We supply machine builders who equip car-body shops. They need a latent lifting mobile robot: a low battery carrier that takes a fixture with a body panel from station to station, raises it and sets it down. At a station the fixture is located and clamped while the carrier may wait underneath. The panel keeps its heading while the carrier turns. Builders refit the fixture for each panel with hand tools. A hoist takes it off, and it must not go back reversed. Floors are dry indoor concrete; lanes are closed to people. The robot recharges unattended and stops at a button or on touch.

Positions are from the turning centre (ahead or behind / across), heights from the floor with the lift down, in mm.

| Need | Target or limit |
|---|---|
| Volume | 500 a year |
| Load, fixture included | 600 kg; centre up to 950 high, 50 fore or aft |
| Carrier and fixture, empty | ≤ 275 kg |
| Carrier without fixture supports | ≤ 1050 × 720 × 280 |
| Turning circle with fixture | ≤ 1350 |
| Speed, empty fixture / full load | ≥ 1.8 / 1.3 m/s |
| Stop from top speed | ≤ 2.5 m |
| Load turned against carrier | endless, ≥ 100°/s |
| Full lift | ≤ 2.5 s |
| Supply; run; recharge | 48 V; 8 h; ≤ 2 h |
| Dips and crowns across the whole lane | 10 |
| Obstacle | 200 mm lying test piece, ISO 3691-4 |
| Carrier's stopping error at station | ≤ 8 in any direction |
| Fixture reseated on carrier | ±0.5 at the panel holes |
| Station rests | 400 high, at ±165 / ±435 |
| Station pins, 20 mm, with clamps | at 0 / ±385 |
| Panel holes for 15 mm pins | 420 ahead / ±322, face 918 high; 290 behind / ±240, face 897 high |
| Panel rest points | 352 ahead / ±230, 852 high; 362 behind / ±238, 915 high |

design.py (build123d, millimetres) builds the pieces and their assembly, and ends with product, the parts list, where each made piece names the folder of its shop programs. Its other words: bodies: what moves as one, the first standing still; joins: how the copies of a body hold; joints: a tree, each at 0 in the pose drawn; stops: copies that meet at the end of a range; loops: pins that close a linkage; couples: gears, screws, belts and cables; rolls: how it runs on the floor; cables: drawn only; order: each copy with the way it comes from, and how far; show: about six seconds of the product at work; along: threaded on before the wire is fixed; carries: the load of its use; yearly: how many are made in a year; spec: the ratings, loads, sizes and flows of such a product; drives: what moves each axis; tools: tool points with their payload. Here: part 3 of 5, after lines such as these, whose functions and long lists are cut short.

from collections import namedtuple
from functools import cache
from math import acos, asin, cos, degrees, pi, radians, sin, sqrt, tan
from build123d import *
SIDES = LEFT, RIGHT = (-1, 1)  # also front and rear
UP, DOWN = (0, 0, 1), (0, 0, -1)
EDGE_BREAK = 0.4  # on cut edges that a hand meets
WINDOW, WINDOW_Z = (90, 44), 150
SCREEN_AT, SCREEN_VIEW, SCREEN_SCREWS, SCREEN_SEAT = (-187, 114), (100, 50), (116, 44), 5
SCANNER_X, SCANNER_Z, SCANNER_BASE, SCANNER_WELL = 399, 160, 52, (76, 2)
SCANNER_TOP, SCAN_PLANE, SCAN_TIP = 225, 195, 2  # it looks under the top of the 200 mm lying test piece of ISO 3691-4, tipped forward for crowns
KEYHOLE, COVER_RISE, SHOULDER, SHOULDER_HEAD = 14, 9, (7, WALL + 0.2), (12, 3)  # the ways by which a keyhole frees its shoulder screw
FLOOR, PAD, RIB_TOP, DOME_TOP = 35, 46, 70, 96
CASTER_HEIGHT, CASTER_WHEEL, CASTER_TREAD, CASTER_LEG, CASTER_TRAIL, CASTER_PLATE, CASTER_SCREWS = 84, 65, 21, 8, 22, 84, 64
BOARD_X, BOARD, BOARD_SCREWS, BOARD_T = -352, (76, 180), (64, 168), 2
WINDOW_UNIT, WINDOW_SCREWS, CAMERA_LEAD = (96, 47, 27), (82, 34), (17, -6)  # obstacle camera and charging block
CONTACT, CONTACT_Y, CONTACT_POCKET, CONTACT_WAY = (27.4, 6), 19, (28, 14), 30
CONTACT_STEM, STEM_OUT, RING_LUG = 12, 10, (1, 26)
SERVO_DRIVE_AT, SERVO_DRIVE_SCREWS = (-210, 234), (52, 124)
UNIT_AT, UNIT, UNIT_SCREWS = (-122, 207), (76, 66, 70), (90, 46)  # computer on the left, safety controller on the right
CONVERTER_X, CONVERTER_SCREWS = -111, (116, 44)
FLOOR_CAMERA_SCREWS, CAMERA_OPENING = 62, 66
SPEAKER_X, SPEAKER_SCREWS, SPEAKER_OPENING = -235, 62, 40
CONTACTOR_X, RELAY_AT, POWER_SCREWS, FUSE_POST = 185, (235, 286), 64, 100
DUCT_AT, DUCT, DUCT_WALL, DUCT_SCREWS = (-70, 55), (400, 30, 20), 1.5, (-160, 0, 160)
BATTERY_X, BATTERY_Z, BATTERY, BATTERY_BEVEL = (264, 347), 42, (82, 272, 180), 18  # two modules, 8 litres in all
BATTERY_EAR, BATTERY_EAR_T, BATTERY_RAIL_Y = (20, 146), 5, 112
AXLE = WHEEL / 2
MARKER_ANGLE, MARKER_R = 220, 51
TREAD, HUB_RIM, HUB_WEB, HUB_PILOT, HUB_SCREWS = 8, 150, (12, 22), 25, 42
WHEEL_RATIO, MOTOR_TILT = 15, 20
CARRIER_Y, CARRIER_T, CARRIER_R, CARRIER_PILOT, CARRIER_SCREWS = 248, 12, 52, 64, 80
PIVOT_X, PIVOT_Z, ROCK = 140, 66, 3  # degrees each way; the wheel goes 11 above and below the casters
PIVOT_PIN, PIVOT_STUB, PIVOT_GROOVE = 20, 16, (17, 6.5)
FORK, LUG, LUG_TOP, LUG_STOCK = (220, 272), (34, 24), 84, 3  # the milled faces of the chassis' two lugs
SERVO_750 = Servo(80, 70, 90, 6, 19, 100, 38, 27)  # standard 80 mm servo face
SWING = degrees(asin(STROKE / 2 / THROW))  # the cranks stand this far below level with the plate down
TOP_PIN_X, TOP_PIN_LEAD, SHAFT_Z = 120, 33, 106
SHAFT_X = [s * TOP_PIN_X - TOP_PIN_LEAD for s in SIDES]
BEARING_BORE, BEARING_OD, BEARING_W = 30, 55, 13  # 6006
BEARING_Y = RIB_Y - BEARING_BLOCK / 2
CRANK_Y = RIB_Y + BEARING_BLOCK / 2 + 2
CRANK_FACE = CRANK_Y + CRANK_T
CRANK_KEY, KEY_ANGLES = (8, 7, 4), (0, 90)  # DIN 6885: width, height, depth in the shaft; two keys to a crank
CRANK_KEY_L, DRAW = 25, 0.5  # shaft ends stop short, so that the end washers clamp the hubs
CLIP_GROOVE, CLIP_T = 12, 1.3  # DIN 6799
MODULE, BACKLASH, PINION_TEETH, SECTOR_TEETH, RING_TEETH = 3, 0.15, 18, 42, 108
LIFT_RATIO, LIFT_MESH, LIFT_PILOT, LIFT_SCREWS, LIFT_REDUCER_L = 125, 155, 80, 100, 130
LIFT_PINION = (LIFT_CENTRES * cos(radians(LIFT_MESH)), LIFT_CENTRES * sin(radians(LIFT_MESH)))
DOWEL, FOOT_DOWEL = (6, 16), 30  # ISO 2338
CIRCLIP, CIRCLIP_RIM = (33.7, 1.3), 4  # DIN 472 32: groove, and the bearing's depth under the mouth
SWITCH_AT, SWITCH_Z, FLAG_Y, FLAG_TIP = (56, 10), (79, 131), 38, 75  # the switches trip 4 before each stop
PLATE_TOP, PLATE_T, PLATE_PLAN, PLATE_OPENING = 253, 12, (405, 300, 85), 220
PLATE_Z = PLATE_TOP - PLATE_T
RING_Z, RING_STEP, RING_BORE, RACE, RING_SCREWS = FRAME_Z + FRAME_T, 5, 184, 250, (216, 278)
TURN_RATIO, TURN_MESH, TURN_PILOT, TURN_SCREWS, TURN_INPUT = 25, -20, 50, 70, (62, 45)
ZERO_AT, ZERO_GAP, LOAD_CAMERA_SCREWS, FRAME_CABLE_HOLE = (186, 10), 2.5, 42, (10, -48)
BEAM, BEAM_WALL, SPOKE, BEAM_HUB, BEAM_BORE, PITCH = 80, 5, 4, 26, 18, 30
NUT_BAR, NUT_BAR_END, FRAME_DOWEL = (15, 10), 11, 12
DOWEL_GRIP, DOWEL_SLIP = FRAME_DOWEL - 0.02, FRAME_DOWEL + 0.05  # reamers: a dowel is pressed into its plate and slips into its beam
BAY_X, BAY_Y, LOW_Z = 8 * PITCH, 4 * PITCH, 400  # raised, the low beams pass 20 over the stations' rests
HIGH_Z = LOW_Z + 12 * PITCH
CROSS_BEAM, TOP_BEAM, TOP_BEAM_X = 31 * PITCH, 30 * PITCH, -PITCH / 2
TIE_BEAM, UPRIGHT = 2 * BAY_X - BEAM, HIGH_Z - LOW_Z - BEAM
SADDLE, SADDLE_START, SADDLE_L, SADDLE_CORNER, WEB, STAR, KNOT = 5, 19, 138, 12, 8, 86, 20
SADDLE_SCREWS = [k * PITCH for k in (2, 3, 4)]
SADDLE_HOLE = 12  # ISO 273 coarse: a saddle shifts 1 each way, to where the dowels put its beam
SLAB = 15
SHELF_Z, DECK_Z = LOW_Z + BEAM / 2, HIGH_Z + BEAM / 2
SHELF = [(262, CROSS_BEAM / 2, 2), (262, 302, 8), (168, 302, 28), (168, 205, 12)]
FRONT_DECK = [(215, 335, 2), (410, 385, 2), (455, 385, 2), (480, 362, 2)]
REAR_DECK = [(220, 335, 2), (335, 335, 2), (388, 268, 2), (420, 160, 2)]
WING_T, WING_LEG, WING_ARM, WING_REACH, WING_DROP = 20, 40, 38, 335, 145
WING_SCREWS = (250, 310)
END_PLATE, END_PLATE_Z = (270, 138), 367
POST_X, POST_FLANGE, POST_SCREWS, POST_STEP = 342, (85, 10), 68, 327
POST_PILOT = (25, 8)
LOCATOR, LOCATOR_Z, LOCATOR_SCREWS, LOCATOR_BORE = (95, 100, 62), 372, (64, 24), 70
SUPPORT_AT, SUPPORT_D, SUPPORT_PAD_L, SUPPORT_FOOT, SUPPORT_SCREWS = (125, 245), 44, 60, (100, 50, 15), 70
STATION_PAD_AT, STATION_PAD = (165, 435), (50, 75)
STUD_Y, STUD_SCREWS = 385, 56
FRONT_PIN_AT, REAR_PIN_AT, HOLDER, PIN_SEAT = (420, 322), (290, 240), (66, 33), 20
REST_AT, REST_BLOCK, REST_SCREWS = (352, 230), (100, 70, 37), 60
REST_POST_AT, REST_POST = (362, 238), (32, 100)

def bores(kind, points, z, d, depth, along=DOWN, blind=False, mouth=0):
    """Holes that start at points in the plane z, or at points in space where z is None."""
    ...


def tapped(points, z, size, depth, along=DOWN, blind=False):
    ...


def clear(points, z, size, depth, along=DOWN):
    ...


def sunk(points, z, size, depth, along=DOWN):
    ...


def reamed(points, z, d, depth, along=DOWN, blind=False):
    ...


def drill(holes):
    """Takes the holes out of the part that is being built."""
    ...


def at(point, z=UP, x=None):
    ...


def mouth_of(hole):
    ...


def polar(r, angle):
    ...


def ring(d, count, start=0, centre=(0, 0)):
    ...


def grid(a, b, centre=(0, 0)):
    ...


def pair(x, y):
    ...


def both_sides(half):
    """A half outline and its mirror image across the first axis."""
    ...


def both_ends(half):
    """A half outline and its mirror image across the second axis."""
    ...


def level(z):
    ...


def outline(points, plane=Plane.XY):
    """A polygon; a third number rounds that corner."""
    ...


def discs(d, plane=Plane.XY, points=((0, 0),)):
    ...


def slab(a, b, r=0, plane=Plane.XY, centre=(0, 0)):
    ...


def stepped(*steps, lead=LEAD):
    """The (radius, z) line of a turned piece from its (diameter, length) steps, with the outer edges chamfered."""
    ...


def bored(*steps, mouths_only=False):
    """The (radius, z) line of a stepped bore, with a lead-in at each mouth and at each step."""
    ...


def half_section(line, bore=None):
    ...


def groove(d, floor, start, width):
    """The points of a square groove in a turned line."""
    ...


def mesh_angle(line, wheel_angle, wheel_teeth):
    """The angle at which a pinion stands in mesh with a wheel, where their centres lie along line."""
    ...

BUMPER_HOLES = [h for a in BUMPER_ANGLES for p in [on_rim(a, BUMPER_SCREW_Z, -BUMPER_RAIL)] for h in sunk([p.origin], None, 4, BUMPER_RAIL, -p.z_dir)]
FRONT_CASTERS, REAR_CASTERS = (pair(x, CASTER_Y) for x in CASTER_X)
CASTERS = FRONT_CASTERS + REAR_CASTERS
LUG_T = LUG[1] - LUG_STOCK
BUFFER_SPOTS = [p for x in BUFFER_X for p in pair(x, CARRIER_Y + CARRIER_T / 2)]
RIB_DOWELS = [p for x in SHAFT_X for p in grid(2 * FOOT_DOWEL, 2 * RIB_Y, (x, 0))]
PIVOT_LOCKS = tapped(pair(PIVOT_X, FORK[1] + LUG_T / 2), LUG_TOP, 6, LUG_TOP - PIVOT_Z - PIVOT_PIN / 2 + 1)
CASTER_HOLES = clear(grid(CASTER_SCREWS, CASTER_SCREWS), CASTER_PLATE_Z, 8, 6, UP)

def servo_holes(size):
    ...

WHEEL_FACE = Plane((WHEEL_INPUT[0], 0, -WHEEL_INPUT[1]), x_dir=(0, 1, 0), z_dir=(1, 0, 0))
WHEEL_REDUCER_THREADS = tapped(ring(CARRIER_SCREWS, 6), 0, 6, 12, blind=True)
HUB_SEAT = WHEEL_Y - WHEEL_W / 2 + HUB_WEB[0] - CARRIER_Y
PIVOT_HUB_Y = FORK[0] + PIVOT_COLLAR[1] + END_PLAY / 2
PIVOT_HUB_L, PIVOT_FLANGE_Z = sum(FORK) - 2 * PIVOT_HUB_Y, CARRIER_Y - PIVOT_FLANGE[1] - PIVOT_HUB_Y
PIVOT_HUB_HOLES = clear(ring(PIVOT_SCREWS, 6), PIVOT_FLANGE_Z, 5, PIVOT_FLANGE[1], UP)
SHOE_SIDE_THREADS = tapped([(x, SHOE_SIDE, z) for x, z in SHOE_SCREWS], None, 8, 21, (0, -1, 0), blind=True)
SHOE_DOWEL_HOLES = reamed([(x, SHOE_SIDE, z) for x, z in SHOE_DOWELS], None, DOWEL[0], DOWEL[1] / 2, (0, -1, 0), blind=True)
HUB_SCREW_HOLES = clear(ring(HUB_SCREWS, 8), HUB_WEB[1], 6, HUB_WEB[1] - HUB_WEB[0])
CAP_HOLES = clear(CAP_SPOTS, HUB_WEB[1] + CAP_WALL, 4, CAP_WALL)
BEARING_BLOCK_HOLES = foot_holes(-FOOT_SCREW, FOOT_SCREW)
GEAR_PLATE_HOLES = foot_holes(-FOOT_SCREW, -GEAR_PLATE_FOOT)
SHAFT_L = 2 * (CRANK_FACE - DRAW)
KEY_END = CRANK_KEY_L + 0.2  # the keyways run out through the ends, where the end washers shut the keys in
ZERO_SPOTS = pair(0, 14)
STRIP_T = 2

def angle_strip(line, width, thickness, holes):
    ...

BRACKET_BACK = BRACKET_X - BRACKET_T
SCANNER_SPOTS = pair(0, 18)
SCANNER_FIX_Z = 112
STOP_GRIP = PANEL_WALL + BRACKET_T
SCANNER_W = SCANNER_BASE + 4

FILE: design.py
# The shelf slopes toward the end; the scanner is tipped about the middle of its window.
SCANNER_SEAT = Plane(Pos(0, SCANNER_X, SCAN_PLANE) * Rot(-SCAN_TIP, 0, 0) * Pos(0, 0, SCANNER_Z - SCAN_PLANE))
SCANNER_EDGE, SCANNER_HEEL = SCANNER_SEAT.from_local_coords((0, -SCANNER_BASE / 2, -STRIP_T / 2)), BRACKET_BACK - STRIP_T / 2
SCANNER_FALL = (SCANNER_HEEL - SCANNER_EDGE.Y) * tan(radians(SCAN_TIP))
SCANNER_LINE = [(SCANNER_EDGE.Y, SCANNER_EDGE.Z), (SCANNER_HEEL, SCANNER_EDGE.Z - SCANNER_FALL), (SCANNER_HEEL, SCANNER_FIX_Z - 10)]
SCANNER_SCREWS = (40, 28)
SCANNER_SHELF_HOLES = clear([SCANNER_SEAT.from_local_coords((x, y, -STRIP_T)) for x, y in grid(*SCANNER_SCREWS, (0, -4))], None, 3, STRIP_T, SCANNER_SEAT.z_dir)
SCANNER_LEG_HOLES = clear([(y, BRACKET_BACK - STRIP_T, SCANNER_FIX_Z) for _, y in SCANNER_SPOTS], None, 4, STRIP_T, (0, 1, 0))
SCANNER_WAY = bores("drill", [(-CAMERA_LEAD[0], BRACKET_BACK - STRIP_T, WINDOW_Z + CAMERA_LEAD[1])], None, 12, STRIP_T, (0, 1, 0))  # for the obstacle camera's cable
SCANNER_THREADS = tapped(grid(*SCANNER_SCREWS, (0, -4)), 0, 3, 8, UP, blind=True)


def make_scanner_bracket():
    return angle_strip(SCANNER_LINE, SCANNER_W, STRIP_T, SCANNER_SHELF_HOLES + SCANNER_LEG_HOLES + SCANNER_WAY)


def make_grommet():
    with BuildPart() as part:
        revolve(half_section(stepped((16, 1.5), (SCANNER_WAY[0].d, STRIP_T), (16, 1.5), lead=0.3), bored((7, 3 + STRIP_T))), Axis.Z)
    return part.part


def make_scanner():
    beam, top = SCAN_PLANE - SCANNER_Z, SCANNER_TOP - SCANNER_Z
    with BuildPart() as part:
        extrude(slab(SCANNER_BASE, SCANNER_BASE, 6), amount=22)
        revolve(half_section([(24, 22), (24, beam - 9), (19, beam - 7), (21, top - 11), (22, top - 11), (22, top - 3), (19, top)]), Axis.Z)
        drill(SCANNER_THREADS)
    return part.part


# The window units lie on the end bracket: x across, y up, z outward.
UNIT_THREADS = tapped(grid(*WINDOW_SCREWS), 0, 4, 12, UP, blind=True)
# Each contact has its own pocket. Its stem passes through block and bracket, so that the lug is clamped on copper, well clear of the steel.
CONTACT_FLOOR = WINDOW_UNIT[2] - CONTACT_POCKET[1]
CONTACT_HOLES = bores("drill", ring(2 * CONTACT_Y, 2), 0, CONTACT_STEM + 0.2, CONTACT_FLOOR, UP)
STEM_L, STEM_CLIP = STEM_OUT + CONTACT_FLOOR, (9, 18.5, 1.1)  # DIN 6799
STEM_LINE = [*stepped((CONTACT_STEM, STEM_L))[:2], *groove(CONTACT_STEM, STEM_CLIP[0], STEM_OUT - STEM_CLIP[2] - 0.1, STEM_CLIP[2] + 0.05), (CONTACT_STEM / 2, STEM_L)]
CONTACT_THREAD = tapped([(0, 0)], 0, 5, 13, UP, blind=True)


def window_unit_outline():
    return slab(*WINDOW_UNIT[:2], 2)


def make_obstacle_camera():
    with BuildPart() as part:
        extrude(window_unit_outline(), amount=WINDOW_UNIT[2])
        drill(UNIT_THREADS)
    return part.part


def contact_pocket(side):
    return slab(CONTACT_POCKET[0], CONTACT_POCKET[0], 4.5, level(CONTACT_FLOOR), (side * CONTACT_Y, 0))


def make_charging_block():
    with BuildPart() as part:
        extrude(window_unit_outline(), amount=WINDOW_UNIT[2])
        for s in SIDES:
            extrude(contact_pocket(s), amount=CONTACT_POCKET[1], mode=Mode.SUBTRACT)
        drill(UNIT_THREADS + CONTACT_HOLES)
    return part.part


def contact_outline():
    return slab(CONTACT[0], CONTACT[0], 5, level(STEM_L))


def make_charging_contact():
    with BuildPart() as part:
        revolve(half_section(STEM_LINE), Axis.Z)
        extrude(contact_outline(), amount=CONTACT[1])
        drill(CONTACT_THREAD)
    return part.part


def make_contact_lug():
    with BuildPart() as part:
        extrude(discs(11), amount=RING_LUG[0])
        extrude(slab(5, 14, centre=(0, -7)), amount=RING_LUG[0])
        extrude(discs(7, Plane.XZ.offset(12), [(0, 3)]), amount=RING_LUG[1] - 12)
        extrude(discs(5.3), amount=RING_LUG[0], mode=Mode.SUBTRACT)
    return part.part


BOARD_HOLES = bores("drill", grid(*BOARD_SCREWS), BOARD_T, 3.2, BOARD_T)


def board_outline():
    return slab(*BOARD, 3)


def board():
    with BuildPart() as part:
        extrude(board_outline(), amount=BOARD_T)
        drill(BOARD_HOLES)
    return part.part


def make_safety_board():
    return board()


def make_controller_board():
    return board()


EAR = 3  # thickness of the flanges by which bought boxes are screwed down


def ear_holes(spots, size=4):
    return clear(spots, EAR, size, EAR)


SERVO_DRIVE_HOLES, CONVERTER_HOLES = ear_holes(grid(*SERVO_DRIVE_SCREWS)), ear_holes(grid(*CONVERTER_SCREWS))
FLOOR_CAMERA_HOLES, LOAD_CAMERA_HOLES = (ear_holes(grid(a, a)) for a in (FLOOR_CAMERA_SCREWS, LOAD_CAMERA_SCREWS))
SPEAKER_HOLES, ZERO_HOLES = ear_holes(pair(0, SPEAKER_SCREWS / 2)), ear_holes(ZERO_SPOTS)
POWER_HOLES, UNIT_HOLES = ear_holes(ring(POWER_SCREWS, 2), 5), ear_holes(grid(*UNIT_SCREWS))
DRIVE_H, CONVERTER_H, CONTACTOR_H, RELAY_H, FUSE_H, FLOOR_CAMERA_H = 44, 28, 42, 36, 26, 62
DRIVE_SOCKETS = {"signal": -40, "axis": -14, "wheel": 14, "supply": 40}
COMPUTER_SOCKETS = {
    "left antenna": (-24, -20), "right antenna": (-24, 0), "controller": (-24, 20), "scanner": (0, -20), "obstacle camera": (0, 0),
    "floor camera": (0, 20), "screen": (24, -20), "battery": (24, 0), "load camera": (24, 20),
}
MONITOR_SOCKETS = {"inputs": (-18, 16), "outputs": (-18, -16)}
FUSE_BOX, MINUS_BAR, SERVICE_SOCKET = (50, 28), (48, 22, 20), (48, 32, 20)
FUSE_GLANDS = {  # place and way
    "battery": ((FUSE_BOX[0] / 2, -8, 14), (1, 0, 0)), "main": ((-FUSE_BOX[0] / 2, -8, 14), (-1, 0, 0)),
    "charge": ((13, 0, 0), DOWN), "service": ((-6, -8, 0), DOWN), "branch": ((-18, -8, 0), DOWN),
}
MINUS_TERMINALS = {"battery": (17, 0), "right drive": (4, -5), "converter": (-6, -5), "left drive": (-17, -5), "service": (-17, 5)}
POWER_STUDS, BOOT, CONVERTER_TERMINALS = 26, (18, 3), 44  # a boot's diameter, and its height over the stud


def make_servo_drive():
    with BuildPart() as part:
        extrude(slab(66, 136, 3), amount=EAR)
        extrude(slab(66, 110, 3), amount=DRIVE_H - 8)
        for k in range(-2, 3):
            extrude(slab(3, 110, plane=level(DRIVE_H - 8), centre=(-16 + 7 * k, 0)), amount=8)  # fins
        for y in DRIVE_SOCKETS.values():
            extrude(slab(16, 20, 1, level(DRIVE_H - 8), (18, y)), amount=8)  # keyed sockets: supply, two motors, CAN and stop
        drill(SERVO_DRIVE_HOLES)
    return part.part


def make_control_unit(sockets):
    with BuildPart() as part:
        extrude(slab(UNIT_SCREWS[0] + 10, UNIT[1], 3), amount=EAR)
        extrude(slab(*UNIT[:2], 3), amount=UNIT[2] - 6)
        for spot in sockets.values():
            extrude(slab(16, 14, 1, level(UNIT[2] - 6), spot), amount=6)  # keyed sockets
        drill(UNIT_HOLES)
    return part.part


def make_converter():
    with BuildPart() as part:
        extrude(slab(128, 56, 3), amount=EAR)
        extrude(slab(100, 56, 3), amount=CONVERTER_H - 6)
        for s in SIDES:
            extrude(slab(10, 24, 1, level(CONVERTER_H - 6), (s * CONVERTER_TERMINALS, 0)), amount=6)  # terminals
        drill(CONVERTER_HOLES)
    return part.part


def make_contactor(width, height):
    with BuildPart() as part:
        extrude(slab(POWER_SCREWS + 14, 26, 7), amount=EAR)
        extrude(slab(48, width, 8), amount=height - 8)
        extrude(discs(BOOT[0], level(height - 8), ring(POWER_STUDS, 2)), amount=8 + BOOT[1])  # rubber boots over studs and lugs
        fillet(part.edges().group_by(Axis.Z)[-1], BOOT[1])
        drill(POWER_HOLES)
    return part.part


def make_fuse_holder():
    """A closed box on two posts at the right side, where a hand reaches it under the lowered plate."""
    with BuildPart() as part:
        extrude(slab(POWER_SCREWS + 14, 22, 7), amount=EAR)
        extrude(slab(*FUSE_BOX, 3), amount=FUSE_H)
        extrude(slab(FUSE_BOX[0] + 2, FUSE_BOX[1] + 2, 4, level(FUSE_H)), amount=-6)  # lid
        drill(POWER_HOLES)
    return part.part


def make_minus_bar():
    with BuildPart() as part:
        extrude(slab(POWER_SCREWS + 14, 18, 7), amount=EAR)
        extrude(slab(*MINUS_BAR[:2], 3), amount=MINUS_BAR[2])
        drill(POWER_HOLES)
    return part.part


def make_service_socket():
    """It looks out over the left side of the shell once the rear cover is off."""
    length, depth, height = SERVICE_SOCKET
    with BuildPart() as part:
        extrude(slab(POWER_SCREWS + 14, 18, 7), amount=EAR)
        extrude(slab(length, depth, 3), amount=height)
        for s in SIDES:
            extrude(slab(14, 10, 2, Plane.XZ.offset(depth / 2), (s * 8, height / 2)), amount=-20, mode=Mode.SUBTRACT)  # shrouded poles
        drill(POWER_HOLES)
    return part.part


DUCT_HOLES = clear([(x, 0) for x in DUCT_SCREWS], DUCT_WALL, 4, DUCT_WALL)


def make_cable_duct():
    """Its fingers have lips, between which the cables are pressed in."""
    length, width, height = DUCT
    with BuildPart() as part:
        extrude(slab(length, width), amount=height)
        extrude(slab(length, width - 2 * DUCT_WALL, plane=level(DUCT_WALL)), amount=height - 2 * DUCT_WALL, mode=Mode.SUBTRACT)
        extrude(slab(length, width - 8, plane=level(DUCT_WALL)), amount=height, mode=Mode.SUBTRACT)
        with BuildSketch(level(5)):
            with GridLocations(20, 0, length // 20 - 1, 1):
                Rectangle(6, width)
        extrude(amount=height, mode=Mode.SUBTRACT)
        drill(DUCT_HOLES)
    return part.part


def make_floor_camera():
    with BuildPart() as part:
        extrude(slab(FLOOR_CAMERA_SCREWS + 12, FLOOR_CAMERA_SCREWS + 12, 6), amount=EAR)
        extrude(discs(62), amount=20)  # ring light
        extrude(slab(38, 38, 4), amount=FLOOR_CAMERA_H)
        extrude(discs(44), amount=10, taper=35, mode=Mode.SUBTRACT)
        drill(FLOOR_CAMERA_HOLES)
    return part.part


def make_load_camera():
    with BuildPart() as part:
        extrude(slab(54, 54, 6), amount=EAR)
        extrude(slab(32, 44, 4), amount=30)
        extrude(discs(30), amount=48)
        drill(LOAD_CAMERA_HOLES)
    return part.part


def make_speaker():
    with BuildPart() as part:
        extrude(slab(50, SPEAKER_SCREWS + 12, 12), amount=EAR)
        extrude(discs(48), amount=14, taper=25)
        extrude(discs(32), amount=26)
        extrude(discs(42), amount=8, taper=55, mode=Mode.SUBTRACT)
        drill(SPEAKER_HOLES)
    return part.part


def make_zero_switch():
    with BuildPart() as part:
        extrude(slab(16, 38, 4), amount=EAR)
        extrude(slab(16, 16, 2), amount=PLATE_Z - RING_Z - ZERO_GAP)
        drill(ZERO_HOLES)
    return part.part


LIFT_SWITCH_L, LIFT_SWITCH_FACE = 44, FLAG_Y - SWITCH_AT[1] - STRIP_T - 2  # 2 from the flag


def make_lift_switch():
    """An inductive M12 switch, set between two nuts; the face looks to +z."""
    with BuildPart() as part:
        extrude(discs(12, level(LIFT_SWITCH_FACE)), amount=-LIFT_SWITCH_L)
    return part.part


BATTERY_HOLES = clear(pair(-BATTERY_EAR[0], BATTERY_EAR[1]), PAD - BATTERY_Z + BATTERY_EAR_T, 6, BATTERY_EAR_T)
BATTERY_SOCKET, SOCKET_PROUD, MAIN_SWITCH = (14, 112), 6, (14, 160)
BATTERY_PINS = {"power": 18, "charge": 4, "wake": -8, "CAN": -18}  # above the socket's middle


def make_battery():
    """One of two modules in series, which stand back to back on two rails; its plus end is +y.

    With the rear cover off and the plate raised and turned across, the rear one lifts straight out and the front one follows it.
    """
    length, width, height = BATTERY
    plus_end = Plane.XZ.offset(-width / 2)
    section = [(-length / 2, 0), (length / 2, 0), (length / 2, height), (BATTERY_BEVEL - length / 2, height), (-length / 2, height - BATTERY_BEVEL)]
    with BuildPart() as part:
        extrude(outline(section, Plane.XZ), amount=width / 2, both=True)
        fillet(part.edges().filter_by(Axis.Y), 3)
        extrude(slab(16, 2 * BATTERY_EAR[1] + 16, 5, level(PAD - BATTERY_Z), (-BATTERY_EAR[0], 0)), amount=BATTERY_EAR_T)
        extrude(slab(20, 54, 3, Plane.XZ, BATTERY_SOCKET), amount=width / 2 + SOCKET_PROUD, both=True)  # a keyed socket at each end
        extrude(discs(30, plus_end, [MAIN_SWITCH]), amount=-4)
        extrude(slab(28, 8, 2, plus_end, MAIN_SWITCH), amount=-13)
        with BuildSketch(level(height)):  # a strap handle lies in a hollow
            with Locations((BATTERY_BEVEL / 2, 0)):
                RectangleRounded(48, 130, 8)
                Rectangle(18, 130, mode=Mode.SUBTRACT)
        extrude(amount=-5, mode=Mode.SUBTRACT)
        drill(BATTERY_HOLES)
    return part.part


def make_antenna():
    with BuildPart() as part:
        revolve(half_section([(2.5, -8), (2.5, 0), (9, 0), (9, 12), (5, 18), (4, 68), (2, 70)]), Axis.Z)
    return part.part


# Panel devices stand on the panel's outer face, with z outward.
def make_stop_button():
    with BuildPart() as part:
        revolve(half_section([(11, -14), (11, 1), (14, 1), (14, 8), (10, 9), (10, 14), (16, 15), (16, 23), (13, 27), (6, 29)]), Axis.Z)
    return part.part


def make_stop_block():
    with BuildPart() as part:
        extrude(discs(28, level(-STOP_GRIP)), amount=-12)
        extrude(slab(30, 28, 2, level(-STOP_GRIP - 12)), amount=-28)
        extrude(discs(22, level(-STOP_GRIP)), amount=-12, mode=Mode.SUBTRACT)
    return part.part


def make_push_button():
    with BuildPart() as part:
        revolve(half_section([(8, -26), (8, 0), (9.5, 0), (9.5, 1), (8, 2), (6, 2), (6, 1.5)]), Axis.Z)
    return part.part


SCREEN_THREADS = tapped(grid(*SCREEN_SCREWS), 0, 3, 8, blind=True)


def make_screen():
    with BuildPart() as part:
        extrude(slab(126, 56, 4), amount=-14)
        drill(SCREEN_THREADS)
    return part.part


# ================================================================ standard parts
# Every screw that goes into metal has a thread-locking patch
SOCKET_HEAD = {3: (5.5, 2.5), 4: (7, 3), 5: (8.5, 4), 6: (10, 5), 8: (13, 6), 10: (16, 8)}  # head, key
BUTTON_HEAD = {3: (5.7, 2), 4: (7.6, 2.5), 5: (9.5, 3), 6: (10.5, 4), 8: (14, 5), 10: (17.5, 6)}


def hexagon(across, plane=Plane.XY):
    with BuildSketch(plane) as sketch:
        RegularPolygon(across / 2, 6, major_radius=False)
    return sketch.sketch


def screw_size(name):
    kind, size = name.split()
    return kind, *(float(v) for v in size.lstrip("M").split("x"))

@cache
def make_screw(name):
    kind, d, length = screw_size(name)
    r, m = d / 2, round(d)
    shank = [(r - 0.5, -length), (r, 0.5 - length)]
    if kind == "ISO4762":
        head, key = SOCKET_HEAD[m]
        line, depth = shank + [(r, 0), (head / 2, 0), (head / 2, 0.9 * d), (head / 2 - 0.1 * d, d)], 0.55 * d
    elif kind == "ISO7380":
        head, key = BUTTON_HEAD[m]
        line, depth = shank + [(r, 0), (head / 2, 0), (head / 2, 0.08 * d), (0.45 * head, 0.22 * d), (0.34 * head, 0.43 * d), (0.22 * head, 0.55 * d)], 0.3 * d
    elif kind == "ISO10642":
        line, key, depth = shank + [(r, -0.62 * d), (1.12 * d, 0)], BUTTON_HEAD[m][1], 0.35 * d
    elif kind == "ISO4026":
        line, key, depth = shank + [(r, 0)], r, 0.6 * d
    else:
        line, key, depth = [(0.4, -length), (r, 3 - length), (r, 0), (3.7, 0), (3.7, 1.9), (2.4, 3.2)], 2, 1.8
    with BuildPart() as part:
        revolve(half_section(line), Axis.Z)
        extrude(hexagon(key, level(line[-1][1])), amount=-depth, mode=Mode.SUBTRACT)
    return part.part


@cache
def make_sleeve(bore, outside, length):
    """A washer, bush or bearing ring."""
    with BuildPart() as part:
        Cylinder(outside / 2, length, align=(Align.CENTER, Align.CENTER, Align.MIN))
        Cylinder(bore / 2, length, align=(Align.CENTER, Align.CENTER, Align.MIN), mode=Mode.SUBTRACT)
    return part.part


def make_nut(d, across, height):
    with BuildPart() as part:
        extrude(hexagon(across), amount=height)
        extrude(discs(d), amount=height, mode=Mode.SUBTRACT)
    return part.part


STUD = {3: 6, 5: 10}


def spacer_thread(size, length):
    return tapped([(0, 0)], length, size, min(12, length - 3))


def make_spacer(size, length):
    """A hexagon spacer with a stud below and a thread above."""
    with BuildPart() as part:
        extrude(hexagon(SOCKET_HEAD[size][0] if size == 3 else 8), amount=length)
        extrude(discs(size), amount=-STUD[size])
        drill(spacer_thread(size, length))
    return part.part


def make_shoulder_screw():
    with BuildPart() as part:
        revolve(half_section(stepped(SHOULDER, SHOULDER_HEAD, lead=0.2)), Axis.Z)
        extrude(discs(5), amount=-STUD[5])
        extrude(hexagon(3, level(SHOULDER[1] + SHOULDER_HEAD[1])), amount=-2.5, mode=Mode.SUBTRACT)
    return part.part


def make_dowel(d, length, pulling_thread=()):
    with BuildPart() as part:
        revolve(half_section(stepped((d + 0.012, length))), Axis.Z)  # m6
        if pulling_thread:
            drill(pulling_thread)
    return part.part


def make_clip(seat=CLIP_GROOVE, outside=23, thickness=CLIP_T):
    jaw = 0.425 * seat
    with BuildPart() as part:
        with BuildSketch():
            Circle(outside / 2)
            Circle(seat / 2, mode=Mode.SUBTRACT)
            add(outline(both_sides([(0, -jaw), (seat / 3, -jaw), (outside / 2 + 0.5, -jaw - 2)])), mode=Mode.SUBTRACT)
        extrude(amount=thickness)
    return part.part


def make_circlip():
    with BuildPart() as part:
        with BuildSketch():
            Circle(CIRCLIP[0] / 2)
            with Locations((0.6, 0)):
                Circle(14, mode=Mode.SUBTRACT)
            Rectangle(20, 8, align=(Align.MIN, Align.CENTER), mode=Mode.SUBTRACT)
        extrude(amount=CIRCLIP[1] - 0.1)
    return part.part


def make_clinch_nut():
    with BuildPart() as part:
        revolve(half_section([(2.7, -0.9), (2.7, 0), (3.95, 0), (3.95, 2)], [(2, -0.9), (2, 2)]), Axis.Z)
    return part.part


# ================================================================ fixture
def octagon(across, plane=Plane.XY):
    with BuildSketch(plane) as sketch:
        RegularPolygon(across / 2, 8, major_radius=False, rotation=22.5)
    return sketch.sketch


@cache
def beam_section():
    """An octagonal tube with a hub and a spoke to each corner."""
    with BuildSketch() as cells:
        add(octagon(BEAM - 2 * BEAM_WALL))
        add(octagon(BEAM_HUB), mode=Mode.SUBTRACT)
        with PolarLocations(0, 4, 22.5, 180):
            Rectangle(2 * BEAM, SPOKE, mode=Mode.SUBTRACT)
    with BuildSketch() as sketch:
        add(octagon(BEAM))
        add(cells.sketch, mode=Mode.SUBTRACT)
        Circle(BEAM_BORE / 2, mode=Mode.SUBTRACT)
    return sketch.sketch


def pitches(count):
    return [(k - (count - 1) / 2) * PITCH for k in range(count)]


# Steel nut bars slide into the beams' cells. A countersunk screw, which the bracket or plate hides, keeps each in place
# A bar is (threads, angle of its face, place along the beam, side of its middle on which that screw stands).
SHORT_BAR, LONG_BAR, SADDLE_MID = 3, 5, SADDLE_SCREWS[1]
UPRIGHT_BAR, DECK_BARS = (HIGH_Z - LOW_Z) / 2 - SADDLE_MID, [e * 11 * PITCH - TOP_BEAM_X for e in SIDES]
CROSS_BARS = [(SHORT_BAR, -90, BAY_Y + SADDLE_MID), (SHORT_BAR, 180, BAY_Y + SADDLE_MID), (SHORT_BAR, 0, BAY_Y), (LONG_BAR, -90, 13 * PITCH)]
UPRIGHT_BARS = [(SHORT_BAR, a, e * UPRIGHT_BAR, e) for e, faces in zip(SIDES, ((0, 90, 180), (-45, 45, 90))) for a in faces]
UPRIGHT_DOWEL = [(0, -UPRIGHT_BAR - PITCH)]
Beam = namedtuple("Beam", "length bars dowels")
BEAMS = {
    "Cross beam": Beam(CROSS_BEAM, [(count, a, s * z, -s) for count, a, z in CROSS_BARS for s in SIDES], []),
    "Tie beam": Beam(TIE_BEAM, [(SHORT_BAR, a, e * (BAY_X - SADDLE_MID), e) for a in (0, 90) for e in SIDES], []),
    "Upright": Beam(UPRIGHT, UPRIGHT_BARS, UPRIGHT_DOWEL),
    "Mirrored upright": Beam(UPRIGHT, [(count, -a, z, side) for count, a, z, side in UPRIGHT_BARS], UPRIGHT_DOWEL),
    "Top beam": Beam(
        TOP_BEAM, [(count, a, z, e) for count, a in ((SHORT_BAR, -45), (SHORT_BAR, -135), (LONG_BAR, 90)) for e, z in zip(SIDES, DECK_BARS)], [(90, z) for z in DECK_BARS]
    ),
}


def in_wall(kind, size, angle, z):
    return kind([polar(BEAM / 2, angle)], z, size, BEAM_WALL, (*polar(-1, angle), 0))


def beam_holes(name):
    length, bars, dowels = BEAMS[name]
    rows = [(a, z) for a in range(0, 360, 45) for z in pitches(int(length // PITCH))]
    holes = [h for spot in rows for h in (in_wall(reamed, DOWEL_SLIP, *spot) if spot in dowels else in_wall(clear, 10, *spot))]
    return holes + [h for _, a, z, side in bars for h in in_wall(sunk, 4, a, z + side * PITCH / 2)]


def beam(name):
    with BuildPart() as part:
        extrude(beam_section(), amount=BEAMS[name].length / 2, both=True)
        chamfer(part.faces().filter_by(Plane.XY).edges(), EDGE_BREAK)
        drill(beam_holes(name))
    return part.part


def make_cross_beam():
    return beam("Cross beam")


def make_top_beam():
    return beam("Top beam")


def make_tie_beam():
    return beam("Tie beam")


def make_upright():
    return beam("Upright")


def make_mirrored_upright():
    return beam("Mirrored upright")


def nut_bar_length(count):
    return (count - 1) * PITCH + 2 * NUT_BAR_END


def nut_bar_holes(count):
    return tapped([(x, 0) for x in pitches(count)], NUT_BAR[1] / 2, 10, NUT_BAR[1]) + tapped([(PITCH / 2, 0)], NUT_BAR[1] / 2, 4, NUT_BAR[1])


def nut_bar(count):
    with BuildPart() as part:
        Box(nut_bar_length(count), *NUT_BAR)
        drill(nut_bar_holes(count))
    return part.part


def make_short_nut_bar():
    return nut_bar(SHORT_BAR)


def make_long_nut_bar():
    return nut_bar(LONG_BAR)


# A bracket's origin is the point where the axes of its beams meet. A leg's plane has z along the beam and x toward the bracket.
CORNER_LEGS = [Plane((0, 0, 0), x_dir=x, z_dir=z) for x, z in (((1, 1, 0), (0, 0, 1)), ((0, 1, 1), (1, 0, 0)), ((1, 0, 1), (0, 1, 0)))]
GUSSET_LEGS = [Plane((0, 0, 0), x_dir=x, z_dir=z) for x, z in (((1, 0, 0), (0, 0, 1)), ((0, 0, 1), (1, 0, 0)))]


def saddle(leg):
    """The flange that lies on three faces of a beam."""
    corner = BEAM / 2 / cos(pi / 8)
    edge = Vector(*polar(corner, 67.5))
    lip = edge + Vector(*polar(SADDLE, 45))
    half = [polar(corner, 22.5), (edge.X, edge.Y), (lip.X, lip.Y), polar(corner + SADDLE / cos(pi / 8), 22.5)]
    with BuildPart() as part:
        extrude(outline(both_sides(half), leg.offset(SADDLE_L)), amount=SADDLE_START - SADDLE_L)
        tips = [leg.from_local_coords(((edge.X + lip.X) / 2, s * (edge.Y + lip.Y) / 2, SADDLE_L)) for s in SIDES]
        fillet([part.edges().sort_by_distance(tip)[0] for tip in tips], SADDLE_CORNER)
    return part.part


def saddle_holes(legs):
    faces = [(leg, polar(1, a)) for leg in legs for a in (-45, 45)]
    seat = BEAM / 2 + SADDLE
    return [h for leg, (u, v) in faces for h in bores("drill", [leg.from_local_coords((u * seat, v * seat, z)) for z in SADDLE_SCREWS], None, SADDLE_HOLE, SADDLE, -leg.from_local_coords((u, v, 0)))]


def web_plane(leg):
    return Plane((0, 0, 0), x_dir=leg.x_dir, z_dir=-leg.y_dir)


CORNER_HOLES, GUSSET_HOLES = saddle_holes(CORNER_LEGS), saddle_holes(GUSSET_LEGS)
GUSSET_EYE = bores("drill", [(72, WEB / 2, 72)], None, 18, WEB, (0, -1, 0))


@cache
def bracket_casting(three_way):
    legs = CORNER_LEGS if three_way else GUSSET_LEGS
    tip = (STAR * sqrt(2), STAR) if three_way else ((BEAM / 2 + SADDLE + SADDLE_L) / 2,) * 2
    with BuildPart() as part:
        for leg in legs:
            add(saddle(leg))
            extrude(outline([(0, 0), tip, (BEAM / 2 + SADDLE, SADDLE_L), (0, SADDLE_L)], web_plane(leg)), amount=WEB / 2, both=True)
        if three_way:
            crown = Plane(Vector(1, 1, 1) * (STAR - 3), x_dir=(1, 1, -2), z_dir=(1, 1, 1))
            split(bisect_by=crown, keep=Keep.BOTTOM)
            with BuildSketch(crown) as knot:  # where the three webs meet
                RegularPolygon(KNOT, 3)
            extrude(knot.sketch, amount=-STAR * 1.3)
        for leg in legs:
            extrude(octagon(BEAM, leg), amount=2 * SADDLE_L, both=True, mode=Mode.SUBTRACT)
    return part.part


def make_corner_bracket():
    with BuildPart() as part:
        add(bracket_casting(three_way=True))
        drill(CORNER_HOLES)
    return part.part


def make_gusset():
    with BuildPart() as part:
        add(bracket_casting(three_way=False))
        drill(GUSSET_HOLES + GUSSET_EYE)
    return part.part


# The wing's x is the distance from the fixture's middle, and its y the height under the decks.
WING_ROOT = BAY_Y + BEAM / 2
WING_HOLES = clear([(WING_ROOT + WING_LEG, -BEAM / 2 - z, WING_T / 2) for z in SADDLE_SCREWS[:2]], None, 10, WING_LEG, (-1, 0, 0))
WING_THREADS = tapped([(x, 0, WING_T / 2) for x in WING_SCREWS], None, 8, 18, (0, -1, 0), blind=True)


def wing_outline():
    knee = WING_ROOT + WING_LEG
    return outline([(WING_ROOT, 0), (WING_ROOT, -WING_DROP, 2), (knee, -WING_DROP, 2), (knee, -WING_ARM, 10), (WING_REACH, -WING_ARM, 2), (WING_REACH, 0, 2)])


def make_wing_bracket():
    with BuildPart() as part:
        extrude(wing_outline(), amount=WING_T)
        drill(WING_HOLES + WING_THREADS)
    return part.part


SHELF_BEAM_HOLES = sunk([(s * BAY_X, k * PITCH) for s in SIDES for k in (11, 13, 15)], SLAB, 10, SLAB)
SHELF_SUPPORT_HOLES, SHELF_PAD_HOLES = (clear([(s * x, y) for s in SIDES], SLAB, 10, SLAB) for x, y in (SUPPORT_AT, STATION_PAD_AT))
SHELF_STUD_HOLES = sunk(ring(STUD_SCREWS, 6, 0, (0, STUD_Y)), SLAB, 6, SLAB)
SHELF_HOLES = SHELF_BEAM_HOLES + SHELF_SUPPORT_HOLES + SHELF_PAD_HOLES + SHELF_STUD_HOLES


def shelf_outline():
    return outline(both_ends(SHELF))


def make_shelf():
    with BuildPart() as part:
        extrude(shelf_outline(), amount=SLAB)
        drill(SHELF_HOLES)
    return part.part


DECK_BEAM_HOLES = sunk([p for k in (9, 13) for p in pair(k * PITCH, BAY_Y)], SLAB, 10, SLAB)
DECK_WING_HOLES = sunk([p for y in WING_SCREWS for p in pair(BAY_X, y)], SLAB, 8, SLAB)
DECK_DOWELS = reamed(pair(11 * PITCH, BAY_Y), SLAB, DOWEL_GRIP, SLAB)
FRONT_PIN_HOLES, REAR_PIN_HOLES = (reamed(pair(*spot), SLAB, PIN_SEAT, SLAB) for spot in (FRONT_PIN_AT, REAR_PIN_AT))
REST_POST_HOLES = clear(pair(*REST_POST_AT), 0, 10, SLAB, UP)
REST_HOLES = clear([p for s in SIDES for p in pair(REST_AT[0] + s * REST_SCREWS / 2, REST_AT[1])], 0, 8, SLAB, UP)
FRONT_DECK_HOLES = DECK_BEAM_HOLES + DECK_WING_HOLES + DECK_DOWELS + FRONT_PIN_HOLES + REST_HOLES
REAR_DECK_HOLES = DECK_BEAM_HOLES + DECK_WING_HOLES + DECK_DOWELS + REAR_PIN_HOLES + REST_POST_HOLES


def deck_outline(half):
    return outline(both_sides(half))


def make_front_deck():
    with BuildPart() as part:
        extrude(deck_outline(FRONT_DECK), amount=SLAB)
        drill(FRONT_DECK_HOLES)
    return part.part


def make_rear_deck():
    with BuildPart() as part:
        extrude(deck_outline(REAR_DECK), amount=SLAB)
        drill(REAR_DECK_HOLES)
    return part.part


# The end plate's y is the height above the floor.
END_PLATE_SCREWS = clear([(s * BAY_Y, LOW_Z + k * PITCH) for s in SIDES for k in (0, 3)], SLAB, 10, SLAB)
END_PLATE_DOWELS = reamed([(s * BAY_Y, LOW_Z + 2 * PITCH) for s in SIDES], SLAB, DOWEL_GRIP, SLAB)
END_PLATE_SPARES = bores("drill", [(s * BAY_Y, LOW_Z + PITCH) for s in SIDES], SLAB, 8, SLAB)
PULLING_THREAD = tapped([(0, 0)], SLAB + BEAM_WALL, 6, 10, blind=True)
END_PLATE_BLOCK = sunk(grid(*LOCATOR_SCREWS, (0, LOCATOR_Z + LOCATOR[2] / 2)), 0, 8, SLAB, UP)
END_PLATE_HOLES = END_PLATE_SCREWS + END_PLATE_DOWELS + END_PLATE_SPARES + END_PLATE_BLOCK
END_PLATE_X = BAY_X + BEAM / 2


def end_plate_outline():
    return slab(*END_PLATE, 2, centre=(0, END_PLATE_Z + END_PLATE[1] / 2))


def make_end_plate():
    with BuildPart() as part:
        extrude(end_plate_outline(), amount=SLAB)
        drill(END_PLATE_HOLES)
    return part.part


LOCATOR_BACK = END_PLATE_X + SLAB - POST_X
LOCATOR_THREADS = tapped([(LOCATOR_BACK, y, z) for y, z in grid(*LOCATOR_SCREWS, (0, LOCATOR[2] / 2))], None, 8, 18, (1, 0, 0), blind=True)
# Each bush rests on a collar of its post, round a short seat. The cone over the seat finds the bush from 10 aside; 17 up, it floats by as much.
# The rear post is thinner and its bush is slotted: the fixture seats one way round only, and the pitch may be 1.5 out
POST_PIN_D, POST_STUB, POST_COLLAR = (28, 26), (30, 30), (54, 6)
FLOAT, SEAT_H, CONE_H, SEAT_PLAY, BUSH_SLOT, LIFT_OFF = 10, 5, 12, 0.3, 3, 40
BUSH_HEAD, BUSH_PROUD, BUSH_MOUTH, BUSH_DOWEL, BUSH_DOWEL_X = (88, 5), 7, (52, 4), (4, 12), -39.5  # the head lies under the block and carries it
LOCATOR_RECESS = (BUSH_HEAD[0] + 0.5, POST_COLLAR[1] + BUSH_HEAD[1])
LOCATOR_SEAT = reamed([(0, 0)], LOCATOR_RECESS[1], LOCATOR_BORE, LOCATOR[2] - LOCATOR_RECESS[1], UP)
LOCATOR_DOWEL_HOLE = bores("ream", [(BUSH_DOWEL_X, 0)], LOCATOR_RECESS[1], BUSH_DOWEL[0], BUSH_DOWEL[1] - 4, UP, blind=True)


def locator_outline():
    return slab(*LOCATOR[:2], 2, centre=(LOCATOR_BACK + LOCATOR[0] / 2, 0))


def make_locating_block():
    with BuildPart() as part:
        extrude(locator_outline(), amount=LOCATOR[2])
        extrude(discs(LOCATOR_RECESS[0]), amount=LOCATOR_RECESS[1], mode=Mode.SUBTRACT)
        drill(LOCATOR_SEAT + LOCATOR_THREADS + LOCATOR_DOWEL_HOLE)
    return part.part


BUSH_L = LOCATOR[2] + BUSH_PROUD - POST_COLLAR[1]
LOCATING_BUSH = stepped(BUSH_HEAD, (LOCATOR_BORE + 0.08, BUSH_L - BUSH_HEAD[1]))
BUSH_WAYS = [d + 2 * FLOAT + SEAT_PLAY for d in POST_PIN_D]
ROUND_BORE, SLOTTED_BORE = (bored((d, BUSH_L - BUSH_MOUTH[1]), BUSH_MOUTH, mouths_only=True) for d in BUSH_WAYS)
BUSH_DOWEL_HOLE = reamed([(BUSH_DOWEL_X, 0)], 0, BUSH_DOWEL[0], BUSH_HEAD[1], UP)


def bush_slot():
    with BuildSketch() as sketch:
        SlotCenterToCenter(BUSH_SLOT, BUSH_WAYS[1] + 0.1)
    return sketch.sketch


def make_locating_bush():
    with BuildPart() as part:
        revolve(half_section(LOCATING_BUSH, ROUND_BORE), Axis.Z)
    return part.part


def make_slotted_bush():
    with BuildPart() as part:
        revolve(half_section(LOCATING_BUSH, SLOTTED_BORE), Axis.Z)
        extrude(bush_slot(), amount=BUSH_L, mode=Mode.SUBTRACT)
        drill(BUSH_DOWEL_HOLE)
    return part.part


POST_Z = PLATE_TOP - POST_PILOT[1]
POST_H, POST_FOOT, POST_SEAT = POST_STEP - POST_Z, POST_PILOT[1] + POST_FLANGE[1], 36
POST_BASE = stepped((POST_PILOT[0] - 0.03, POST_PILOT[1]), POST_FLANGE, (50, POST_H - POST_FOOT))
POST_BASE_BORE = bored((18, POST_SEAT), (11, POST_H - POST_SEAT - POST_STUB[1] - 1), (POST_STUB[0], POST_STUB[1] + 1), mouths_only=True)
POST_BASE_HOLES = clear(ring(POST_SCREWS, 6), POST_FOOT, 8, POST_FLANGE[1])


def make_post_base():
    with BuildPart() as part:
        revolve(half_section(POST_BASE, POST_BASE_BORE), Axis.Z)
        drill(POST_BASE_HOLES)
    return part.part


POST_NECK = (42, LOCATOR_Z - POST_STEP)
COLLAR_TOP = POST_STUB[1] + POST_NECK[1] + POST_COLLAR[1]


def post_line(d):
    """From the stub: neck, collar, seat, cone and the pin that stands through the block."""
    line = stepped((POST_STUB[0] - 0.04, POST_STUB[1]), POST_NECK, POST_COLLAR, (d, 90), (d - 6, 35))
    k, seat = line.index((d / 2, COLLAR_TOP)), d / 2 + FLOAT
    return line[:k] + [(seat, COLLAR_TOP), (seat, COLLAR_TOP + SEAT_H), (d / 2, COLLAR_TOP + SEAT_H + CONE_H)] + line[k + 1:]


TIP_THREAD = (5, 12)  # a set screw serves as a stud between pin and tip
POST_PIN, REAR_POST_PIN = (post_line(d) for d in POST_PIN_D)
POST_PIN_HOLES = tapped([(0, 0)], 0, 10, 18, UP, blind=True) + tapped([(0, 0)], POST_PIN[-1][1], *TIP_THREAD, blind=True)
POST_FLATS, POST_FLAT_W, POST_FLAT_Z = 36, 20, 65  # for a spanner


def post_pin(line):
    with BuildPart() as part:
        revolve(half_section(line), Axis.Z)
        for s in SIDES:
            extrude(slab(40, POST_FLAT_W, plane=Plane.YZ.offset(s * POST_FLATS / 2), centre=(0, POST_FLAT_Z)), amount=5 * s, mode=Mode.SUBTRACT)
        drill(POST_PIN_HOLES)
    return part.part


def make_post_pin():
    return post_pin(POST_PIN)


def make_rear_post_pin():
    return post_pin(REAR_POST_PIN)


GUIDE_TIP = stepped((15, 13))[:-2] + [(7.5, 13), (4.5, 17)]
GUIDE_TIP_HOLES = tapped([(0, 0)], 0, *TIP_THREAD, UP, blind=True)


def make_guide_tip():
    with BuildPart() as part:
        revolve(half_section(GUIDE_TIP), Axis.Z)
        drill(GUIDE_TIP_HOLES)
    return part.part


# The fixture only rests on the robot: on the two collars, which lie under its work rests, and by a pad on each of the four support posts.
SUPPORT_PAD = stepped((SUPPORT_D, SUPPORT_PAD_L))
SUPPORT_L = SHELF_Z - SUPPORT_PAD_L - PLATE_TOP - SUPPORT_FOOT[2]
SUPPORT_POST = stepped((SUPPORT_D, SUPPORT_L))
SUPPORT_POST_HOLES = tapped([(0, 0)], 0, 10, 18, UP, blind=True)
SUPPORT_FOOT_SCREWS = clear([(s * SUPPORT_SCREWS / 2, 0) for s in SIDES], SUPPORT_FOOT[2], 8, SUPPORT_FOOT[2])
SUPPORT_FOOT_CENTRE = sunk([(0, 0)], 0, 10, SUPPORT_FOOT[2], UP)


def make_support_post():
    with BuildPart() as part:
        revolve(half_section(SUPPORT_POST), Axis.Z)
        drill(SUPPORT_POST_HOLES)
    return part.part


def make_support_pad():
    with BuildPart() as part:
        revolve(half_section(SUPPORT_PAD), Axis.Z)
        drill(SUPPORT_POST_HOLES)
    return part.part


def support_foot_outline():
    return slab(*SUPPORT_FOOT[:2], 20)


def make_support_foot():
    with BuildPart() as part:
        extrude(support_foot_outline(), amount=SUPPORT_FOOT[2])
        drill(SUPPORT_FOOT_SCREWS + SUPPORT_FOOT_CENTRE)
    return part.part


# At a station the pads land on rests 400 high after 25 of the lift's 60, with the studs hanging free. 17 lower the fixture floats round the
# posts. Only then do the station's pins rise into the studs' cones and its clamps close on the grooves; the robot waits under it
STATION_PAD_LINE, STATION_PAD_HOLES = stepped(STATION_PAD, lead=1), tapped([(0, 0)], 0, 10, 18, UP, blind=True)
CLAMP_STUD = stepped((70, 10), (46, 73))
CLAMP_STUD[-2:-2] = [p for z in (47, 64) for p in ((23, z), (21, z), (21, z + 3), (23, z + 3))]  # two grooves
STUD_PIN, STUD_L = 20, CLAMP_STUD[-1][1]
CLAMP_STUD_BORE = bored((STUD_PIN, STUD_L))[:2] + [(STUD_PIN / 2, STUD_L - CONE_H), (STUD_PIN / 2 + FLOAT, STUD_L)]
CLAMP_STUD_HOLES = tapped(ring(STUD_SCREWS, 6), 0, 6, 10, UP)


def make_station_pad():
    with BuildPart() as part:
        revolve(half_section(STATION_PAD_LINE), Axis.Z)
        drill(STATION_PAD_HOLES)
    return part.part


def make_clamp_stud():
    with BuildPart() as part:
        revolve(half_section(CLAMP_STUD, CLAMP_STUD_BORE), Axis.Z)
        drill(CLAMP_STUD_HOLES)
    return part.part


PIN_HOLDER, PIN_HOLDER_BORE = stepped(HOLDER, lead=1.5), bored((PIN_SEAT, HOLDER[1]))
PIN_HOLDER_HOLES = tapped([(HOLDER[0] / 2, 0, z) for z in (9, 24)], None, 6, (HOLDER[0] - PIN_SEAT) / 2 + 1, (-1, 0, 0))
# A pin's ground shank passes through its holder into the deck's reamed hole; a screw and washer draw it down from below.
PIN_SHANK, PIN_NOSE, PIN_WASHER = (PIN_SEAT - 0.02, HOLDER[1] + SLAB - 1), 15, (10.5, 28, 4)  # DIN 6340
FRONT_PIN = stepped(PIN_SHANK, (36, 70), (PIN_NOSE, 12), lead=1)[:-2] + [(PIN_NOSE / 2, 129), (5.5, 139), (2, 147)]
REAR_PIN = stepped(PIN_SHANK, (36, 17), (24, 32), (PIN_NOSE, 12), lead=1)[:-2] + [(PIN_NOSE / 2, 108), (5.5, 120), (2, 129)]
LOCATING_PIN_HOLES = tapped([(0, 0)], 0, 10, 18, UP, blind=True)


def make_pin_holder():
    with BuildPart() as part:
        revolve(half_section(PIN_HOLDER, PIN_HOLDER_BORE), Axis.Z)
        drill(PIN_HOLDER_HOLES)
    return part.part


def make_front_pin():
    with BuildPart() as part:
        revolve(half_section(FRONT_PIN), Axis.Z)
        drill(LOCATING_PIN_HOLES)
    return part.part


def make_rear_pin():
    with BuildPart() as part:
        revolve(half_section(REAR_PIN), Axis.Z)
        drill(LOCATING_PIN_HOLES)
    return part.part


REST_BLOCK_THREADS = tapped([(s * REST_SCREWS / 2, 0) for s in SIDES], 0, 8, 23, UP, blind=True)
REST_BLOCK_SIDE = bores("drill", [(12, -REST_BLOCK[1] / 2, z) for z in (10, 27)], None, 6, 12, (0, 1, 0), blind=True)
REST_POST_LINE, REST_POST_THREAD = stepped(REST_POST, lead=1), tapped([(0, 0)], 0, 10, 28, UP, blind=True)


def rest_block_outline():
    return slab(*REST_BLOCK[:2], 2)


def make_rest_block():
    with BuildPart() as part:
        extrude(rest_block_outline(), amount=REST_BLOCK[2])
        drill(REST_BLOCK_THREADS + REST_BLOCK_SIDE)
    return part.part


def make_rest_post():
    with BuildPart() as part:
        revolve(half_section(REST_POST_LINE), Axis.Z)
        drill(REST_POST_THREAD)
    return part.part


# ================================================================ where everything stands
AT, BODY, STANDARD = {}, {}, {}
HAND = ("left", "right")
END = ("front", "rear")
HERE = Location()


def every(name):
    return [f"{name}-{k + 1}" for k in range(len(AT[name]))]


def place(name, places, bodies="chassis"):
    """Notes the places of a piece's copies; a list of bodies shares them out in turn."""
    AT[name] = places
    bodies = [bodies] if isinstance(bodies, str) else bodies
    BODY.update({copy: bodies[k * len(bodies) // len(places)] for k, copy in enumerate(every(name))})


def mount(name, hosts, spots=(HERE,)):
    """Places copies at the same spots on every copy of the host pieces, in their bodies."""
    hosts = [hosts] if isinstance(hosts, str) else hosts
    place(name, [p * spot for host in hosts for p in AT[host] for spot in spots], [BODY[c] for host in hosts for c in every(host)])


def screw(name, standard, hosts, holes, grip=0):
    """grip: what lies between the heads and the holes' mouths."""
    STANDARD[name] = standard
    mount(name, hosts, [mouth_of(h) * Pos(0, 0, grip) for h in holes])


def stand(points, z):
    return [Pos(*p, z) for p in points]


def outward(x, y, z, side):
    """Upright, with z pointing out of that side."""
    return at((x, side * y, z), (0, side, 0), (-side, 0, 0))


def across(point, side, angle):
    """With z along the y axis toward that side, and x raised by angle."""
    x, z = polar(1, angle)
    return at(point, (0, side, 0), (x, 0, z))


FRONT, REAR = Rot(0, 0, 180), HERE
ENDS = [FRONT, REAR]
FACE_END = Rot(0, 0, -90)  # turns a bracket's y toward the end

# Chassis and casters
place("Chassis", [HERE])
CARRIERS, WHEELS, WHEEL_ROTORS = ([f"{h} {n}" for h in HAND] for n in ("carrier", "wheel", "rotor"))
CASTER_NAMES, CASTER_HOSTS = [f"{e} {h} caster" for e in END for h in HAND], ["chassis", "chassis", *CARRIERS]
TWIN_WHEELS = [
    (f"{n} wheel {k}", n, at((x + CASTER_TRAIL, y + s * (CASTER_LEG / 2 + 0.1), CASTER_WHEEL / 2), (0, s, 0)))
    for n, (x, y) in zip(CASTER_NAMES, CASTERS) for k, s in enumerate(SIDES, 1)
]
place("Caster plate", stand(CASTERS, 0), CASTER_HOSTS)
place("Caster fork", stand(CASTERS, 0), CASTER_NAMES)
place("Caster wheel", [spot for _, _, spot in TWIN_WHEELS], [n for n, _, _ in TWIN_WHEELS])
screw("Caster screw", "ISO4762 M8x16", "Caster plate", CASTER_HOLES)
place("Bumper rail", ENDS)
screw("Bumper screw", "ISO10642 M4x12", "Bumper rail", BUMPER_HOLES)
place("Bumper", ENDS)

# Drive units
place("Carrier", [across((0, y, AXLE), -1, 0) for y in (-CARRIER_Y, CARRIER_Y + CARRIER_T)], CARRIERS)
place("Pivot hub", [outward(PIVOT_X, PIVOT_HUB_Y, PIVOT_Z, s) for s in SIDES], CARRIERS)
mount("Pivot bush", "Pivot hub", [Rot(180, 0, 0), Pos(0, 0, PIVOT_HUB_L)])
screw("Pivot hub screw", "ISO4762 M5x20", "Pivot hub", PIVOT_HUB_HOLES)
place("Pivot pin", [outward(PIVOT_X, FORK[0] - LUG_T, PIVOT_Z, s) for s in SIDES])
screw("Pivot set screw", "ISO4026 M6x10", "Chassis", [h._replace(at=(*h.at[:2], PIVOT_Z + PIVOT_GROOVE[0] / 2 + 10)) for h in PIVOT_LOCKS])
place("Rubber stop", stand(BUFFER_SPOTS, PAD))
place("Caster shoe", [p * Rot(0, 0, 90 - 90 * s) for p, s in zip(stand(REAR_CASTERS, CASTER_HEIGHT), SIDES)], CARRIERS)
mount("Shoe dowel", "Caster shoe", [mouth_of(h) * Pos(0, 0, -h.depth) for h in SHOE_DOWEL_HOLES])
screw("Shoe screw", "ISO4762 M8x30", "Caster shoe", SHOE_SIDE_THREADS, CARRIER_T)
place("Wheel reducer", [across((0, s * CARRIER_Y, AXLE), s, MOTOR_TILT) for s in SIDES], CARRIERS)
screw("Wheel reducer screw", "ISO4762 M6x20", "Wheel reducer", WHEEL_REDUCER_THREADS, CARRIER_T)
WHEEL_MOTOR = [p * WHEEL_FACE.location * Rot(180, 0, 0) for p in AT["Wheel reducer"]]
for part_name in ("Wheel motor", "Wheel encoder"):
    place(part_name, WHEEL_MOTOR, CARRIERS)
place("Wheel brake", [p * Rot(0, 0, 90 + 90 * s) for p, s in zip(WHEEL_MOTOR, SIDES)], CARRIERS)
place("Wheel rotor", WHEEL_MOTOR, WHEEL_ROTORS)
place("Wheel reducer input", WHEEL_MOTOR, WHEEL_ROTORS)
screw("Wheel motor screw", "ISO4762 M6x20", "Wheel motor", servo_holes(SERVO_750))
place("Wheel flange", [across((0, s * CARRIER_Y, AXLE), s, MARKER_ANGLE) for s in SIDES], WHEELS)
for part_name in ("Hub", "Tyre", "Wheel cap", "Reflector"):
    mount(part_name, "Wheel flange", [Pos(0, 0, HUB_SEAT - HUB_WEB[0])])
screw("Hub screw", "ISO4762 M6x20", "Hub", HUB_SCREW_HOLES)
screw("Wheel cap screw", "ISO7380 M4x10", "Wheel cap", CAP_HOLES)

# Lift
CRANKS = [f"{e} cranks" for e in END]
SHAFT_ENDS = [(x, s) for x in SHAFT_X for s in SIDES]
LINKS = [f"{e} {h} link" for e in END for h in HAND]
COUPLERS = [f"{h} coupling rod" for h in HAND]
place("Cross shaft", [across((x, -SHAFT_L / 2, SHAFT_Z), 1, -SWING) for x in SHAFT_X], CRANKS)
KEY_SEATS = [Pos(0, 0, KEY_END - CRANK_KEY_L / 2), Pos(0, 0, SHAFT_L - KEY_END + CRANK_KEY_L / 2) * Rot(180, 0, 0)]
mount("Key", "Cross shaft", [Rot(0, 0, angle) * seat for seat in KEY_SEATS for angle in KEY_ANGLES])
BEARING_SEATS = [outward(x, BEARING_Y, SHAFT_Z, s) for x, s in SHAFT_ENDS]
place("Bearing inner ring", BEARING_SEATS, CRANKS)
mount("Crank spacer", "Bearing inner ring", [Pos(0, 0, BEARING_W)])
place("Bearing outer ring", BEARING_SEATS)
place("Gear plate", BEARING_SEATS[1:2])
place("Bearing block", BEARING_SEATS[:1] + BEARING_SEATS[2:])
place("Block dowel", stand(RIB_DOWELS, RIB_TOP - DOWEL[1] / 2))
screw("Bearing block screw", "ISO4762 M8x35", "Bearing block", BEARING_BLOCK_HOLES)
screw("Gear plate screw", "ISO4762 M8x35", "Gear plate", GEAR_PLATE_HOLES)
CRANK_SEATS = [across((x, CRANK_FACE if s > 0 else -CRANK_Y, SHAFT_Z), -1, -SWING) for x, s in SHAFT_ENDS]
place("Sector crank", CRANK_SEATS[1:2], CRANKS[0])
place("Bell crank", CRANK_SEATS[:1] + CRANK_SEATS[2:], [CRANKS[0], CRANKS[1], CRANKS[1]])
LIFT_AXIS = (SHAFT_X[0] + LIFT_PINION[0], SHAFT_Z + LIFT_PINION[1])
LIFT_PHASE, TURN_PHASE = mesh_angle(LIFT_MESH, -SWING, SECTOR_TEETH), mesh_angle(TURN_MESH, 0, RING_TEETH)
place("Lift reducer", [across((LIFT_AXIS[0], BEARING_Y, LIFT_AXIS[1]), 1, 0)])
place("Lift output", [across((LIFT_AXIS[0], BEARING_Y, LIFT_AXIS[1]), 1, LIFT_PHASE)], "lift pinion")
